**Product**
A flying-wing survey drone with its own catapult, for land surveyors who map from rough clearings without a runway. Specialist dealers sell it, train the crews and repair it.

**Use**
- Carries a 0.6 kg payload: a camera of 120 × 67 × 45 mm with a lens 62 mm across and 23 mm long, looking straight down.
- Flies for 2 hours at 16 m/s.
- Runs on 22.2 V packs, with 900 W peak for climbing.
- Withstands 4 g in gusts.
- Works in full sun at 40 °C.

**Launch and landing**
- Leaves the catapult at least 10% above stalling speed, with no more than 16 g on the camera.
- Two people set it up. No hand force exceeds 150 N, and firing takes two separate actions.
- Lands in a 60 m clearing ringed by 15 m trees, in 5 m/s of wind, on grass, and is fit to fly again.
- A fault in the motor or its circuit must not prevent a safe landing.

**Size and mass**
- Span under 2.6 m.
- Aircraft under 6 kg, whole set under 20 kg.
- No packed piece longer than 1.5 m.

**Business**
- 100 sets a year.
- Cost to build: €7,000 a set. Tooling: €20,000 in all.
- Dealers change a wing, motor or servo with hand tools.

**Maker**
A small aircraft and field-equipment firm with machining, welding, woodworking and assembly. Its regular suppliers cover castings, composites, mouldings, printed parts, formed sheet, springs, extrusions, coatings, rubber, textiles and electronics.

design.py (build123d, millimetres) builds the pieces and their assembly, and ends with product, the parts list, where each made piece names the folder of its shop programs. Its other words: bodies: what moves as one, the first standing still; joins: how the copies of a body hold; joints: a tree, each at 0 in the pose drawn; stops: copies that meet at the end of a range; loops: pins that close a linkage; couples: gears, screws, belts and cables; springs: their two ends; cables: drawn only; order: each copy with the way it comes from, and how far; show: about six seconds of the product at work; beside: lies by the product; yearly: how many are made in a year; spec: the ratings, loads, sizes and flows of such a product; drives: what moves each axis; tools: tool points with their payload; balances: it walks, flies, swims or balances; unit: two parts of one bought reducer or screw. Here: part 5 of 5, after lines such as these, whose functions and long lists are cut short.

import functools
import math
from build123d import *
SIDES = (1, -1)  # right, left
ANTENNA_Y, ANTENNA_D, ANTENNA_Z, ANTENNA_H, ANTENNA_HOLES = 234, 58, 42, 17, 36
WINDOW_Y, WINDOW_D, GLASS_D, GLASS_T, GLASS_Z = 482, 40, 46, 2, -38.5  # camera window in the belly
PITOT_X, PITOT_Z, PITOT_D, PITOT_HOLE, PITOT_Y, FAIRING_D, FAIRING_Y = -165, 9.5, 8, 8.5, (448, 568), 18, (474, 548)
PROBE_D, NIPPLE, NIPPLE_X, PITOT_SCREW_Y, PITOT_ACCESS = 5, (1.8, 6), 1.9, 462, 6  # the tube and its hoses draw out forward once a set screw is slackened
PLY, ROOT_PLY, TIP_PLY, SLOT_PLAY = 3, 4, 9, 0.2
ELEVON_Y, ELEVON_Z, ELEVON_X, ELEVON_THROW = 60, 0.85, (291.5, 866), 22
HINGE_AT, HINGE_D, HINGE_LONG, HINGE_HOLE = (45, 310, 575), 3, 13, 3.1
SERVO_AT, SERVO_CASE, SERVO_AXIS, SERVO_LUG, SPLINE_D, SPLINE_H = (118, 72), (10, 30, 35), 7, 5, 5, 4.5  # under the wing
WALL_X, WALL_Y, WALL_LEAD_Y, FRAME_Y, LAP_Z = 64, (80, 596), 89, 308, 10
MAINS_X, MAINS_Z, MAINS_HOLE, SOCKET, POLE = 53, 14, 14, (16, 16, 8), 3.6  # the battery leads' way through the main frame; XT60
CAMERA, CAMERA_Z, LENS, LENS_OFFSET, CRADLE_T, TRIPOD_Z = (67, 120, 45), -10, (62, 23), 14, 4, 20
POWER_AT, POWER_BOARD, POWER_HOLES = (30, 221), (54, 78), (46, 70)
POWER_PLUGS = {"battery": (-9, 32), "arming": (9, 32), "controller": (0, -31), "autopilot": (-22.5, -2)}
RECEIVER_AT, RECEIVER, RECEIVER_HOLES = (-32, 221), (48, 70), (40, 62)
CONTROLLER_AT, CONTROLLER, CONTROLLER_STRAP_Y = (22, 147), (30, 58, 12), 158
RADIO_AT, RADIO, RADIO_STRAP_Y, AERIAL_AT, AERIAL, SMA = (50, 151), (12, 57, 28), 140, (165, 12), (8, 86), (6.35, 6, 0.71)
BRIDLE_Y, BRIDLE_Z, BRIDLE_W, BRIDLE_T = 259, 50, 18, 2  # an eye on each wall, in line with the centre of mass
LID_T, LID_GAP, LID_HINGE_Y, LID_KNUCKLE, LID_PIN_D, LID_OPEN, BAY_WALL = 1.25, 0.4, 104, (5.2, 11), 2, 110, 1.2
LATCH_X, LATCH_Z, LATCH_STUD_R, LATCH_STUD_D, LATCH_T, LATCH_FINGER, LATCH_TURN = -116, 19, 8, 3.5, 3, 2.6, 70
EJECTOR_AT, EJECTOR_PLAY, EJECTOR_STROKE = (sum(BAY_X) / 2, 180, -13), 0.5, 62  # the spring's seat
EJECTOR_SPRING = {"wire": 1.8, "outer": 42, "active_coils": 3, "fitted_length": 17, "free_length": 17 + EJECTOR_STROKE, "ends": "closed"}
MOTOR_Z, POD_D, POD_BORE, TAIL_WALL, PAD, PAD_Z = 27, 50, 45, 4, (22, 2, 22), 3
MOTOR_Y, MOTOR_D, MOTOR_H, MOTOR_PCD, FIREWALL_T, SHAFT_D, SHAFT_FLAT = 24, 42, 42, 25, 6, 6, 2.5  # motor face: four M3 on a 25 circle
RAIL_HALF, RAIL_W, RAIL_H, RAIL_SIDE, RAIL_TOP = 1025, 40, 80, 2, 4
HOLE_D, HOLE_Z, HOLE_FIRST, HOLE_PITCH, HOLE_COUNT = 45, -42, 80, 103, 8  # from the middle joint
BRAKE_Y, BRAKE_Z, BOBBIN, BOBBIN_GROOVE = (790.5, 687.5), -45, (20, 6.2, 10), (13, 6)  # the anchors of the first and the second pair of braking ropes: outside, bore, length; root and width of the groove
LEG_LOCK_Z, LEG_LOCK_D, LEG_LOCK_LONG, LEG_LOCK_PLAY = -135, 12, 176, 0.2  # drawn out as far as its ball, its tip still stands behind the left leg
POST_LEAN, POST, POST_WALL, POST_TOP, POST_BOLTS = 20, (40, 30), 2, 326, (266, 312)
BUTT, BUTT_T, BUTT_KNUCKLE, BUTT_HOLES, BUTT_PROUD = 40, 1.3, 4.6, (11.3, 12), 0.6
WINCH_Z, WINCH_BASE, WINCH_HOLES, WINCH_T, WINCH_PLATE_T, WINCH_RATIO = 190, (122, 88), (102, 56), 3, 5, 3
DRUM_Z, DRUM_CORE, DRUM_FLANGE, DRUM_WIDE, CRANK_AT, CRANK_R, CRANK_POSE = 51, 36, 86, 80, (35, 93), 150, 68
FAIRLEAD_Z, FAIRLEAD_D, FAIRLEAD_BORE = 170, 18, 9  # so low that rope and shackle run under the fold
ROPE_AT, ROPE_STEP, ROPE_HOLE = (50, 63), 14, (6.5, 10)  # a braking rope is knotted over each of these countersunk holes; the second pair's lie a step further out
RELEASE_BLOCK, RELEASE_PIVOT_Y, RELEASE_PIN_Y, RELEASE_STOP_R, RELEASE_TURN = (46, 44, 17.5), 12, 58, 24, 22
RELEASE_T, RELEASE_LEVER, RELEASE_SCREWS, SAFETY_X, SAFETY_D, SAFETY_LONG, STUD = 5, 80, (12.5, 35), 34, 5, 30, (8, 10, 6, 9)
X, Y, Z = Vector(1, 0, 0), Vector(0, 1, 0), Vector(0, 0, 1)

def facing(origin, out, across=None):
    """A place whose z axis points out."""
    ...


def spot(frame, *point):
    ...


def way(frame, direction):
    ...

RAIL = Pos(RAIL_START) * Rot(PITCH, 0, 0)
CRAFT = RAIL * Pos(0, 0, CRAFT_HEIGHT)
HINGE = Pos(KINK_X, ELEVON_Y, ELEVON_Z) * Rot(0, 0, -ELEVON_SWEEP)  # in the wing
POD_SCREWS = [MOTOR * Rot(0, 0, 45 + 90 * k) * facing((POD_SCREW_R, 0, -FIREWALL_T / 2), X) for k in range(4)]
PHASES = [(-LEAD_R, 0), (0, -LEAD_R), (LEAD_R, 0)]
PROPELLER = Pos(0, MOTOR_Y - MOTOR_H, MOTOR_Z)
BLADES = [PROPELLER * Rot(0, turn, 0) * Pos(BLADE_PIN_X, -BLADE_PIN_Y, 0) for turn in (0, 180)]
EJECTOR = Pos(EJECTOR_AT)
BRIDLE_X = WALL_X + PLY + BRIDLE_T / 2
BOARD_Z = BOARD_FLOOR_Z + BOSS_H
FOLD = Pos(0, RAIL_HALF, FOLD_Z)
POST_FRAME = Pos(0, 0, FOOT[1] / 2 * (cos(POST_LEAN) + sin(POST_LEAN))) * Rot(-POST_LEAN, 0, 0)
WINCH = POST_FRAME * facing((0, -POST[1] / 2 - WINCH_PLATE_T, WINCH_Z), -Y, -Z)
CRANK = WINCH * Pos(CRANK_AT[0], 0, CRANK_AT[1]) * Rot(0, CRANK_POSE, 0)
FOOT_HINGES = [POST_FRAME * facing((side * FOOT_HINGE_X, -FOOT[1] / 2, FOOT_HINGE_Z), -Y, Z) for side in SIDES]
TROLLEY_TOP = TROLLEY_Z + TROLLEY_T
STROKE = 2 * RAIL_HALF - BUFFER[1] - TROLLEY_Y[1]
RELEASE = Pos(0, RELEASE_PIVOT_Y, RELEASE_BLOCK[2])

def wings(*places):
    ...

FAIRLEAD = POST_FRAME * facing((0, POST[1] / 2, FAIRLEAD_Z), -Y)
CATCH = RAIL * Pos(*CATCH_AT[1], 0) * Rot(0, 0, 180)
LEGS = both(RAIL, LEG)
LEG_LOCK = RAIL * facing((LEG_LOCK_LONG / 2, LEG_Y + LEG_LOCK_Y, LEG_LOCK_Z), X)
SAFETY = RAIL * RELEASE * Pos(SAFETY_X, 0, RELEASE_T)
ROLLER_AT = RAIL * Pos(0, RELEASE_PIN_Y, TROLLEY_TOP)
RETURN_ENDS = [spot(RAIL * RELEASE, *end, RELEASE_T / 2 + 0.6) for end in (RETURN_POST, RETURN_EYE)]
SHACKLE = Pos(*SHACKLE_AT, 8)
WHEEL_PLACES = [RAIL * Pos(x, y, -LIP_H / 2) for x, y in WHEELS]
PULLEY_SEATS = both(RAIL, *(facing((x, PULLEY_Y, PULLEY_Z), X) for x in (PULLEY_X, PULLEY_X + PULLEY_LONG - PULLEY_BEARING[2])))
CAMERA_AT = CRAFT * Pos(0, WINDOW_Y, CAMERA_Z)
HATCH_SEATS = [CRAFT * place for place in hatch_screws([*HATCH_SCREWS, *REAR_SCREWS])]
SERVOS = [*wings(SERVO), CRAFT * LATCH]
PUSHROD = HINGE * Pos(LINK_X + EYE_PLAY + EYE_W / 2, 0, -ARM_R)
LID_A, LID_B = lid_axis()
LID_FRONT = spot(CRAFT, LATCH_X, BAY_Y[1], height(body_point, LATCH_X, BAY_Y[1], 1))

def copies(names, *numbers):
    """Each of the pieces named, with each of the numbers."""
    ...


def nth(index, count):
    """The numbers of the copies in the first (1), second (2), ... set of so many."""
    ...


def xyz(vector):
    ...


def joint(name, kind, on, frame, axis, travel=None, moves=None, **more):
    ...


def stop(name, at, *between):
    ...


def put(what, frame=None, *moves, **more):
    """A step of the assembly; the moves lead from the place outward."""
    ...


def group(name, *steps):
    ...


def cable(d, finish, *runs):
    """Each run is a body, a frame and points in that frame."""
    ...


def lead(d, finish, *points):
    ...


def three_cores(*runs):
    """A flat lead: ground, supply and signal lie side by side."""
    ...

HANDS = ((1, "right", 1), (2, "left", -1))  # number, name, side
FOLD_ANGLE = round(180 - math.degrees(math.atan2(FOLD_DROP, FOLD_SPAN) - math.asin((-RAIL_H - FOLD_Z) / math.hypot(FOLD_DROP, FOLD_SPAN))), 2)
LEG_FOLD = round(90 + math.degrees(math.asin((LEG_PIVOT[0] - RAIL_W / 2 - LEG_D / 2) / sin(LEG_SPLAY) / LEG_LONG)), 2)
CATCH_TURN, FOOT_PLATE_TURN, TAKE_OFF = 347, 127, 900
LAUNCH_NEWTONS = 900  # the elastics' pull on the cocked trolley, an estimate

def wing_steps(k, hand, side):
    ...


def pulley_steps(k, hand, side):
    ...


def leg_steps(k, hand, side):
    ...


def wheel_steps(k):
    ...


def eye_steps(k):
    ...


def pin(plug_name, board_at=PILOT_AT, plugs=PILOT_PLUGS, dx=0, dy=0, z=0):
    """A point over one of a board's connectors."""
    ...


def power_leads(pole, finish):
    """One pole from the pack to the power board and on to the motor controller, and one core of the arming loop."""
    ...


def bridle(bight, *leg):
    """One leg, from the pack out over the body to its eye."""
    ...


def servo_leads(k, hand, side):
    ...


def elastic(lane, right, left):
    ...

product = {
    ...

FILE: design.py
    "joints": [
        joint("safety pin", "slide", "stand", SAFETY, Z, (0, SAFETY_LONG), "safety", loose=True),
        joint("release", "hinge", "stand", RAIL * RELEASE, -Z, (0, RELEASE_TURN), after={"safety pin": SAFETY_LONG}),
        joint("launch", "slide", "stand", RAIL, Y, (0, STROKE), "trolley", after={"safety pin": SAFETY_LONG, "release": RELEASE_TURN}, holds_by="load"),
        *[joint(f"wheel {k}", "hinge", "trolley", place, Z) for k, place in enumerate(WHEEL_PLACES, 1)],
        joint("roller", "hinge", "trolley", ROLLER_AT, Z),
        joint("take-off", "slide", "trolley", CRAFT, Y, (0, TAKE_OFF), "aircraft", lifts_off=True, comes_out=True),
        joint("propeller", "hinge", "aircraft", CRAFT * PROPELLER, -Y),
        joint("latch", "hinge", "aircraft", SERVOS[2], -Z, (0, LATCH_TURN)),
        joint("lid", "hinge", "aircraft", CRAFT * facing(LID_A, LID_B - LID_A), Z, (0, LID_OPEN), after={"latch": LATCH_TURN}, holds_by="load"),
        joint("ejector", "slide", "aircraft", CRAFT * EJECTOR, Z, (0, EJECTOR_STROKE), after={"latch": LATCH_TURN, "lid": LID_OPEN}, comes_out=True),
        joint("crank", "hinge", "stand", CRANK, Y, holds_by=["Winch frame-1", "Winch crank-1"]),
        joint("drum", "hinge", "stand", WINCH * Pos(0, 0, DRUM_Z), Y),
        joint("foot plate", "hinge", "stand", FOOT_HINGES[0] * Pos(0, 0, BUTT_KNUCKLE / 2), -Y, (0, FOOT_PLATE_TURN), holds_by="hand"),
        joint("fold", "hinge", "stand", RAIL * FOLD, -X, (0, FOLD_ANGLE), "front rail", after={"middle lock": 40, "leg lock": LEG_LOCK_LONG, "right leg": LEG_FOLD, "left leg": LEG_FOLD}, holds_by=["Middle lock-1", "Catch screw-1"], lifted=True),
        joint("middle lock", "hinge", "front rail", CATCH, -Z, (0, CATCH_TURN), holds_by=["Catch washer-1", "Middle lock-1"]),
        joint("leg lock", "slide", "front rail", LEG_LOCK, Z, (0, LEG_LOCK_LONG), loose=True),
        *[each for k, hand, _ in HANDS for each in (
            joint(f"{hand} leg", "hinge", "front rail", LEGS[k - 1], -X, (0, LEG_FOLD), after={"leg lock": LEG_LOCK_LONG}, holds_by=[f"Leg washer-{k}", f"Leg lug-{k}"], lifted=True),
            joint(f"{hand} pulley", "hinge", "front rail", PULLEY_SEATS[2 * k - 2], Z),
            joint(f"{hand} blade", "hinge", "propeller", CRAFT * BLADES[k - 1], Z, (0, 90), holds_by="load"),
            joint(f"{hand} servo", "hinge", "aircraft", wings(HINGE * Pos(*SERVO_AT, 0))[k - 1], X, (-ELEVON_THROW, ELEVON_THROW)),
            joint(f"{hand} pushrod", "hinge", f"{hand} servo", wings(PUSHROD * Pos(0, SERVO_AT[1], 0))[k - 1], X, (-ELEVON_THROW, ELEVON_THROW)),
            joint(f"{hand} elevon", "hinge", "aircraft", wings(HINGE * Pos(HINGE_AT[1], 0, 0))[k - 1], X, (-ELEVON_THROW, ELEVON_THROW)))],
    ],
    "stops": [
        stop("release", 0, "Release hook-1", "Release stop-1"), stop("release", RELEASE_TURN, "Release hook-1", "Release stop-1"),
        stop("launch", 0, "Trolley plate-1", "Release block-1"), stop("launch", STROKE, "Trolley plate-1", "Buffer-1"),
        stop("take-off", 0, "Launch pad-1", "Pusher-1"),
        stop("fold", 0, "Front rail-1", "Rear rail-1"), stop("fold", FOLD_ANGLE, "Front rail-1", "Rail rest-1"),
        stop("middle lock", 0, "Middle lock-1", "Catch screw-1"), stop("middle lock", CATCH_TURN, "Middle lock-1", "Catch screw-1"),
        stop("foot plate", 0, "Foot plate-1", "Post-1"),
        stop("lid", 0, "Parachute lid-1", "Parachute bay-1"), stop("lid", LID_OPEN, "Parachute lid-1", "Upper shell-1"), stop("ejector", 0, "Ejector-1", "Parachute bay-1"),
        *[each for k, hand, _ in HANDS for each in (stop(f"{hand} leg", 0, f"Leg lug-{k}", "Leg head-1"), stop(f"{hand} leg", LEG_FOLD, f"Leg foot-{k}", "Front rail-1"),
                                                   stop(f"{hand} blade", 0, f"Blade-{k}", "Yoke-1"), stop(f"{hand} blade", 90, f"Blade-{k}", "Yoke-1"))],
    ],
    "springs": [
        {"copy": "Return spring-1", "from": ["stand", xyz(RETURN_ENDS[0])], "to": ["release", xyz(RETURN_ENDS[1])]},
        {"copy": "Ejector spring-1", "from": ["aircraft", xyz(spot(CRAFT * EJECTOR, 0, 0, 0))], "to": ["ejector", xyz(spot(CRAFT * EJECTOR, 0, 0, EJECTOR_SPRING["fitted_length"]))]},
    ],
    "loops": [{"between": [f"{hand} pushrod", f"{hand} elevon"], "at": xyz(place.position), "axis": xyz(way(place, X))} for (_, hand, _), place in zip(HANDS, wings(PUSHROD))],
    "couples": [
        {"follows": "drum", "drive": "crank", "ratio": -1 / WINCH_RATIO, "between": ["Winch drum-1", "Winch crank-1"], "unit": True},
        *[{"follows": f"wheel {k}", "drive": "launch", "between": [f"Wheel-{k}", "Rear rail-1"], "friction": True} for k in nth(1, 4)],
    ],
    "drives": [
        {"joint": "propeller", "by": ["Motor stator-1", "Motor bell-1"], "rated": 0.6, "peak": 0.9, "speed": 48000, "brake": False},
        *[{"joint": name, "by": copies("Servo case, Servo output", k), "rated": 0.4, "peak": 0.7, "speed": 400, "brake": False} for k, name in enumerate(("right servo", "left servo", "latch"), 1)],
    ],
    "tools": [{"on": "Camera cradle-1", "at": xyz(spot(CAMERA_AT, 0, 0, -LENS[1])), "payload_kg": 0.6}],
    "beside": ["Shackle-1", *copies("Stake", *nth(1, 4))],
    # Rails, all from one 6S2P pack (22.2 V, 12.6 Ah), through an XT60 on top of it to the power board:
    #   22.2 V, 25 A, 38 A peak: through two 25 A blade fuses side by side, out to the arming plug and back, through the shunts and an XT60 to the motor controller, three phase leads to the motor.
    #     The controller needs no encoder, and brakes the motor to fold the blades. The other rails branch off ahead of arming plug and fuses, so they outlive a short on this one.
    #   6 V, 2 A, three times: left elevon, right elevon and latch servo (1.5 A when stalled) each have their own fuse, converter, contact in the link and keyed socket on the autopilot.
    #   5 V, 3 A, with its own fuse and converter: autopilot with the airspeed sensor (0.3 A), receiver with its antenna (0.3 A), radio (0.8 A). The camera has its own battery, and takes a trigger lead.
    # In flight the stop comes over the radio: the autopilot cuts the throttle, brakes the propeller and opens the latch. On the ground, pulling the arming plug cuts the motor, and the safety pin blocks the release.
    "cables": [
        *power_leads(1, "red rubber"), *power_leads(-1, "black rubber"),
        *[lead(5.2, finish, (CONTROLLER_AT[0] + 6 * k, CONTROLLER_AT[1] - CONTROLLER[1] / 2, -1), (CONTROLLER_AT[0] - 4 + 6 * k, 106, 3 + 2 * k), (x * 0.9 + 4, 90, MOTOR_Z + z * 0.8 - 2), (x * 0.85, 72, MOTOR_Z + z * 0.85),
               (x, 44, MOTOR_Z + z), (x, MOTOR_Y + 1, MOTOR_Z + z), (x, MOTOR_Y - 11, MOTOR_Z + z)) for k, finish, (x, z) in zip((-1, 0, 1), ("red rubber", "yellow rubber", "black rubber"), PHASES)],
        lead(5, "grey plastic", pin("autopilot", POWER_AT, POWER_PLUGS), pin("autopilot", POWER_AT, POWER_PLUGS, -2, -6, 16), (0, 188, 18), pin("power", dy=6, z=16), pin("power")),
        lead(2, "white plastic", pin("controller"), pin("controller", dx=3, dy=1, z=15), (0, 131, 12), (CONTROLLER_AT[0] - CONTROLLER[0] / 2, 134, 0)),
        *[each for hand in HANDS for each in servo_leads(*hand)],
        *three_cores(("aircraft", CRAFT, pin("latch"), pin("latch", dx=-3, dy=4, z=19), (-55, 160, 21), (-58, 240, 24), (-59, 274, 29), (-68, 285, 29), (-82, 286, 24), (LATCH_X + SERVO_CASE[1] - SERVO_AXIS, 286, LATCH_Z + 2))),
        *three_cores(("aircraft", CRAFT, pin("receiver"), pin("receiver", dy=4, z=14), (-36, 196, 14), (RECEIVER_AT[0], 204, BOARD_Z + 7))),
        lead(2.8, "black plastic", (0, ANTENNA_Y, ANTENNA_Z - 8), (-3, ANTENNA_Y, 24), (-19, 232, 17), (-26, 230, BOARD_Z + 7)),
        lead(3, "grey plastic", pin("radio"), pin("radio", dx=5, dy=-3, z=17), (8, 160, 22), (30, 158, 16), (RADIO_AT[0] - RADIO[0] / 2, 158, 14)),
        *[lead(3, "clear", pin("pitot", dy=k * 1.6, z=6), pin("pitot", dx=-2, dy=6 + k, z=20 + 2 * k), (-58, 240, 20 + 1.6 * k), (-59, 280, 24 + 1.6 * k), (-68, 294, 24 + 1.6 * k), (-84, 300, 14 + 1.6 * k), (-94 + k * NIPPLE_X, FRAME_Y + PLY, 8),
               (-96 + k * NIPPLE_X, 400, 4), (-140 + k * NIPPLE_X, 345, 14), (PITOT_X + k * NIPPLE_X, 400, PITOT_Z), (PITOT_X + k * NIPPLE_X, PITOT_Y[0] - NIPPLE[1], PITOT_Z)) for k in SIDES],  # pitot and static hose
        lead(3, "black plastic", pin("camera"), pin("camera", dx=-3, dy=6, z=14), (-60, 200, 10), (-59, 252, 15), (-57, 274, 17), (-56, 288, 4), (-54, 298, -5), (-MAINS_X, FRAME_Y + PLY, -7), (-54, 350, -8), (-54, 410, 0), (-46, WINDOW_Y - 39, 8), (-CAMERA[0] / 2, WINDOW_Y - 27, 9)),
        # Both legs of the bridle are 414 mm long, so that the aircraft hangs level; the left one lies in a bight
        bridle([(-85, 165, 37), (-106, 230, 44), (-123, 284, 46), (-125, 312, 45), (-108, 284, 46), (-90, 230, 45), (-78, 195, 39)], (-BRIDLE_X - 7, 235, 44), (-BRIDLE_X, BRIDLE_Y, BRIDLE_Z)),
        bridle([(-78, 165, 37), (-92, 230, 44), (-116, 284, 46), (-124, 308, 45)], (-90, 296, 47), (-45, 279, 57), (0, 277, 62), (45, 268, 55), (BRIDLE_X - 10, BRIDLE_Y + 1, BRIDLE_Z + 1), (BRIDLE_X, BRIDLE_Y, BRIDLE_Z)),
        elastic(-1, [(128, 256, 85), (259, 217, 20), (374, 231, 9), (438, 314, 9), (464, 461, 9), (385, 561, 9), (255, 515, 9)], [(-130, 330, 9), (-223, 255, 9), (-397, 201, 9), (-568, 258, 9), (-600, 372, 9), (-492, 443, 12), (-290, 400, 40), (-140, 320, 170)]),
        elastic(0, [(108, 307, 180), (207, 304, 70), (353, 313, 26), (453, 344, 26), (461, 464, 26), (341, 542, 26), (245, 522, 26)], [(-180, 350, 24), (-370, 292, 9), (-490, 296, 20), (-534, 366, 26), (-430, 424, 28), (-260, 392, 60), (-128, 332, 185)]),
        elastic(1, [(126, 333, 180), (246, 326, 80), (370, 349, 42), (415, 443, 42), (351, 595, 36), (240, 650, 20), (180, 570, 20)], [(-150, 380, 40), (-257, 268, 24), (-473, 224, 26), (-575, 310, 28), (-500, 410, 44), (-280, 420, 70), (-122, 348, 195)]),
        cable(5, "#6f6f68 fabric", ("stand", WINCH, (DRUM_CORE / 2 + 2.5, 0, DRUM_Z)), ("stand", POST_FRAME, *((0, y, FAIRLEAD_Z) for y in (-POST[1] / 2 - 8, 0, POST[1] / 2 + 12))), ("stand", Pos(), (25, 180, 105), (75, 290, 26)), ("stand", SHACKLE, (0, -45, 0))),
        *[cable(5, "black fabric", ("trolley", RAIL, *((side * ROPE_AT[0], ROPE_AT[1] + y, z) for y, z in ((0, TROLLEY_TOP + 4), (1, 2), (30, -22)))),
                ("stand", RAIL, (side * 42, 300, -72), (side * 34, 560, -84), (side * 27, BRAKE_Y[0] - 70, -62), (side * (RAIL_W + BOBBIN[2]) / 2, BRAKE_Y[0] - 8, BRAKE_Z - 4))) for side in SIDES],
        *[cable(5, "black fabric", ("trolley", RAIL, *((side * (ROPE_AT[0] + ROPE_STEP), ROPE_AT[1] + y, z) for y, z in ((0, TROLLEY_TOP + 4), (1, 2), (9, -24)))),
                ("stand", RAIL, (side * 60, 100, -90), (side * 52, 200, -230), (side * 48, 350, -290), (side * 48, 500, -230), (side * 48, 585, -130), (side * 46, 630, -70),
                 (side * 29, BRAKE_Y[1] - 32, -54), (side * (RAIL_W + BOBBIN[2]) / 2, BRAKE_Y[1] - 8, BRAKE_Z - 4))) for side in SIDES],  # the second pair
        cable(3, "black fabric", ("release", RAIL * RELEASE, (RELEASE_LEVER, 0, RELEASE_T), (RELEASE_LEVER, 0, -14)), ("stand", Pos(), (RELEASE_LEVER, 148, 280), (RELEASE_LEVER + 2, 150, 120), (92, 160, 20), (130, 150, 3), (200, 120, 2), (170, 60, 2), (100, 80, 2))),
        cable(1.5, "stainless steel", ("safety", SAFETY, (0, 0, 28), (14, 4, 22), (24, 12, -10)), ("stand", RAIL, (56, 34, -70), (50, 44, -170), (44, 60, -290))),  # the safety pin's tether
    ],
    "order": [
        put("Rear rail-1"),
        put(copies("Hinge leaf, Rail rest"), RAIL, Z * -70),
        put("Leaf nut-1", RAIL, Y * 80), put(copies("Leaf screw", *nth(1, 4)), RAIL, Z * -30),

        put("Register-1", RAIL, Y * 40), put(copies("Register screw", 1, 2), RAIL, Z * 20),
        put(copies("Rest bolt", 1, 2), RAIL, X * 60), put(copies("Rest nut", 1, 2), RAIL, X * -20),
        *[step for k in (1, 2) for step in (
            put(f"Crush tube-{k + 4}", RAIL, Y * (HOLE_PITCH / 2), X * 50), group(f"anchor {k}", put(f"Brake bolt-{k}"), put(f"Bobbin-{2 * k - 1}", RAIL, X * -75)), put(f"@anchor {k}", RAIL, X * 70),
            put(f"Bobbin-{2 * k}", RAIL, X * -25), put(f"Brake nut-{k}", RAIL, X * -20))],
        put("Release block-1", RAIL, Z * 20), put("Block nut-1", RAIL, Y * -60), put([*copies("Block screw", 1, 2), "Release stop-1"], RAIL, Z * 35),
        put("Crush tube-2", RAIL, Y * -90), put("Crush tube-1", RAIL, Y * -40),
        group("rear leg",
              put("Post-1"), put("Foot-1", POST_FRAME, Z * -30), put("Winch plate-1", WINCH, Z * 30), put("Fairlead-1", FAIRLEAD, Z * -50), put("Fairlead circlip-1", FAIRLEAD, Z * 15),
              put("Crush tube-3", POST_FRAME, Z * 80), put("Crush tube-4", POST_FRAME, Z * 30), *[put(f"Foot cap-{k}", POST_FRAME, X * 20 * side) for k, _, side in HANDS],
              put("Foot plate-1", WINCH, Z * 40),
              *[put(copies("Fixed leaf, Moving leaf", k), WINCH, Z * 20) for k in (1, 2)], put(copies("Foot hinge screw", *nth(1, 8)), WINCH, Z * 20),
              put(copies("Winch frame, Winch drum, Winch crank, Winch cover"), WINCH, Z * 30),
              put(copies("Winch bolt", *nth(1, 4)), WINCH, Z * 25), put(copies("Winch nut", *nth(1, 4)), WINCH, Z * -40)),
        put("Cheek-1", RAIL, X * 30), put(copies("Cheek bolt", 1, 2), RAIL, X * 70),
        put("@rear leg", POST_FRAME, Z * -120), put(copies("Cheek bolt", 3, 4), RAIL, X * 70),
        put("Cheek-2", RAIL, X * -30), put(copies("Cheek nut", *nth(1, 4)), RAIL, X * -20),
        group("front half",
              put("Front rail-1"), put(["Hinge leaf-2", "Leg head-1"], RAIL, Z * -40),
              put("Leaf nut-2", RAIL, Y * -80), put("Head nut-1", RAIL, Y * 70),
              put([*copies("Leaf screw", *nth(2, 4)), *copies("Head screw", 1, 2)], RAIL, Z * -80),
              put("Pulley axle-1", RAIL, X * 120), *[step for hand in HANDS for step in pulley_steps(*hand)], *[step for hand in HANDS for step in leg_steps(*hand)],
              put("Leg lock pin-1", LEG_LOCK, Z * (LEG_LOCK_LONG + 10))),
        put("@front half", RAIL, Y * 60), put("Fold bolt-1", RAIL, X * 60), put("Fold nut-1", RAIL, X * -20),
        put("Middle lock-1", RAIL, Z * 10), put("Catch washer-1", RAIL, Z * 10), put(copies("Catch screw", 1, 2), RAIL, Z * 20),
        *[put(f"Catch nut-{k}", RAIL, Z * -10, Y * -50 * side, Z * 40) for k, _, side in HANDS],
        group("trolley",
              put("Trolley plate-1"), put(copies("Bracket pin", *nth(1, 4)), RAIL, Z * -15), *[step for k in nth(1, 4) for step in wheel_steps(k)], *eye_steps(1), *eye_steps(2),
              put("Pusher-1", RAIL, Z * 20), put(copies("Roller inner ring, Roller outer ring"), RAIL, Z * 20), put([*copies("Pusher screw", *nth(1, 4)), "Roller screw-1"], RAIL, Z * 25),
              group("seat", put("Seat-1"), put(copies("Rear saddle, Front saddle"), RAIL, Z * -30), put(copies("Saddle insert", *nth(1, 4)), RAIL, Z * -15)),
              put("@seat", RAIL, Z * 70), put(copies("Saddle screw", *nth(1, 4)), RAIL, Z * -25)),
        put("@trolley", RAIL, Y * 2 * RAIL_HALF),
        group("nose", put("Nose cap-1"), put(copies("Buffer", 1, 2), RAIL, Y * -20)),
        put("@nose", RAIL, Y * 60), put(copies("Cap screw", 1, 2), RAIL, X * 60), put(copies("Cap nut", 1, 2), RAIL, X * -20),
        put("Release hook-1", RAIL, Z * 20), put(copies("Release stud, Spring post"), RAIL, Z * 25), put("Return spring-1", RAIL, Z * 15), put("Safety pin-1", RAIL, Z * 40),
        put(["Shackle-1", *copies("Stake", *nth(1, 4))], Pos(), Z * 30),
        group("aircraft",
              group("frame",
                    put("Wall-2"), put(copies("Battery floor, Board floor"), CRAFT, X * 20), put("Wall-1", CRAFT, X * 20), put("Main frame-1", CRAFT, Z * 100),
                    put(copies("Bridle lug", 1, 2), CRAFT, Z * 70), put("Sleeve-1", CRAFT, X * 320), *[put(f"Body rib-{k}", CRAFT, X * 20 * side) for k, _, side in HANDS],
                    *[put([f"Lock block-{2 * k - 1}", f"Wing socket-{k}"], CRAFT, X * -20 * side, Z * 60) for k, _, side in HANDS],
                    put("Battery pad-1", CRAFT, Y * 25, Z * 80),
                    put([*copies("Damper", *nth(1, 4)), "Battery stop-1"], CRAFT, Z * 90), put(copies("Damper screw", *nth(1, 4)), CRAFT, Z * -25),
                    put("Camera cradle-1", CRAFT, Z * 90), put(copies("Cradle screw", *nth(1, 4)), CRAFT, Z * 80),
                    put([*copies("Board insert", *nth(1, 12)), *copies("Motor controller, Radio")], CRAFT, Z * 70), put("Aerial-1", CRAFT, X * 20),
                    put(copies("Controller strap, Radio strap, Battery strap"), in_place="threaded")),
              group("lower shell",
                    put("Lower shell-1"), put(copies("Right body strip, Left body strip, Window ring, Pitot mount, Arming well"), CRAFT, Z * 50),
                    put(copies("Window glass, Arming socket"), CRAFT, Z * 50), put([*copies("Skid", 1, 2), "Pitot insert-1"], CRAFT, Z * -40)),
              put("@lower shell"), put("@frame", CRAFT, Z * 60),
              group("tail", put("Tail frame-1"), put(copies("Launch pad", 1, 2), CRAFT, Y * -40)),
              put("@tail", CRAFT, Z * 70),
              group("parachute bay",
                    put("Parachute bay-1"), put(copies("Carrier insert", 1, 2), CRAFT, Y * -15, Z * 50),
                    group("latch",
                          put("Latch carrier-1"), put(copies("Servo insert", 5, 6), CRAFT, Z * 20), put(copies("Servo case, Servo output", 3), CRAFT, Y * 10, Z * 20), put(copies("Servo screw", 5, 6), CRAFT, Z * 20),
                          put("Servo arm-3", CRAFT, Y * -10), put("Latch hook-1", CRAFT, Y * -10), put(copies("Latch screw, Hook screw"), CRAFT, Y * -15)),
                    put("@latch", CRAFT, Y * -50, Z * 50), put(copies("Carrier screw", 1, 2), CRAFT, Y * -20, Z * 50),
                    put("Ejector spring-1", CRAFT, Z * 70), group("pack", put("Ejector-1"), put("Parachute-1", CRAFT, Z * 30)), put("@pack", CRAFT, Z * 70),
                    put("Parachute lid-1", CRAFT, Y * -5, Z * 30, turn={"at": xyz(LID_FRONT), "axis": xyz(way(CRAFT, X)), "angle": -1.5}),
                    put("Lid pin-1", CRAFT, (LID_A - LID_B) * 1.1)),
              put("@parachute bay", CRAFT, Z * 80),
              group("upper shell", put("Upper shell-1"), put(copies("Hatch frame, Rear hatch frame"), CRAFT, Z * -80), *[put(f"Hatch insert-{k}", place, Z * 15) for k, place in enumerate(HATCH_SEATS, 1)]),
              put("@upper shell", CRAFT, Z * 90), put("Pitot fairing-1", CRAFT, Y * 40), put("Pitot-1", CRAFT, Y * 130), put("Pitot screw-1", CRAFT, Z * -30),
              group("motor", put("Firewall-1"), put(copies("Grommet", 1, 2, 3), CRAFT, Y * 15), put(copies("Motor stator, Motor bell"), CRAFT, Y * -20), put(copies("Motor screw", *nth(1, 4)), CRAFT, Y * 20)),
              put("@motor", CRAFT, Y * -45), *[put(f"Pod screw-{k}", CRAFT * place, Z * 12) for k, place in enumerate(POD_SCREWS, 1)],
              put(copies("Power board, Autopilot board, Receiver"), CRAFT, Z * 80), put(copies("Board screw", *nth(1, 12)), CRAFT, Z * 80),
              group("rear hatch", put("Rear hatch-1"), put("Antenna-1", CRAFT, Z * 30), put(copies("Antenna screw", 1, 2), CRAFT, Z * -30)), put("@rear hatch", CRAFT, Z * 40),
              put("Camera-1", CRAFT, Z * 19, Y * -34, Z * 100), put("Camera thumb screw-1", CRAFT, X * 10, Y * -65, X * -30, Z * 70),
              group("battery", put("Battery-1"), put("Plug pad-1", CRAFT, Z * 10)), put("@battery", CRAFT, Y * 2, Z * 100),
              group("battery plug", put("Battery socket-1"), put("Battery plug-1", CRAFT, Y * 12)), put("@battery plug", CRAFT, Y * 30, Z * 40),
              put("Hatch-1", CRAFT, Z * 20), *[put(f"Hatch screw-{k}", place, Z * 15) for k, place in enumerate(HATCH_SEATS, 1)],
              group("propeller",
                    put("Yoke-1"), put(copies("Blade", 1, 2), CRAFT, Y * -20),
                    *[step for k, place in enumerate(BLADES, 1) for step in (put(f"Blade screw-{k}", CRAFT * place, Z * 25), put(f"Blade nut-{k}", CRAFT * place, Z * -10))]),
              put("@propeller", CRAFT, Y * -35), put("Yoke screw-1", CRAFT, Z * 30), put("Spinner-1", CRAFT, Y * -160),
              *[step for hand in HANDS for step in wing_steps(*hand)]),
        put("@aircraft", CRAFT, Y * 10, Z * 120), put("Arming plug-1", CRAFT, Z * -30),
    ],
    "show": [
        {"move": {"right servo": 20, "left servo": -20}, "seconds": 0.6},
        {"move": {"right servo": -20, "left servo": 20, "crank": 720}, "seconds": 1.2},
        {"move": {"right servo": -8, "left servo": -8, "safety pin": SAFETY_LONG}, "seconds": 0.5},
        {"move": {"release": RELEASE_TURN}, "seconds": 0.3},
        {"move": {"launch": STROKE}, "seconds": 0.9},
        {"move": {"take-off": TAKE_OFF}, "seconds": 0.5},
        {"move": {"right blade": 90, "left blade": 90, "propeller": 360}, "seconds": 0.5},
        {"move": {"propeller": 2520, "right servo": 18, "left servo": -18}, "seconds": 1.2, "steady": True},
        {"move": {"right blade": 0, "left blade": 0, "right servo": 0, "left servo": 0, "latch": LATCH_TURN}, "seconds": 0.5},
        {"move": {"lid": LID_OPEN}, "seconds": 0.3},
        {"move": {"ejector": EJECTOR_STROKE}, "seconds": 0.3},
    ],
    "spec": {"size": [2300, None, None], "grams": 14700, "volts": 22.2, "watts": 900,
             "loads": [{"on": f"Eye bolt-{k}", "newtons": LAUNCH_NEWTONS / 2, "way": xyz(way(RAIL, Y))} for k in (1, 2)]},
}
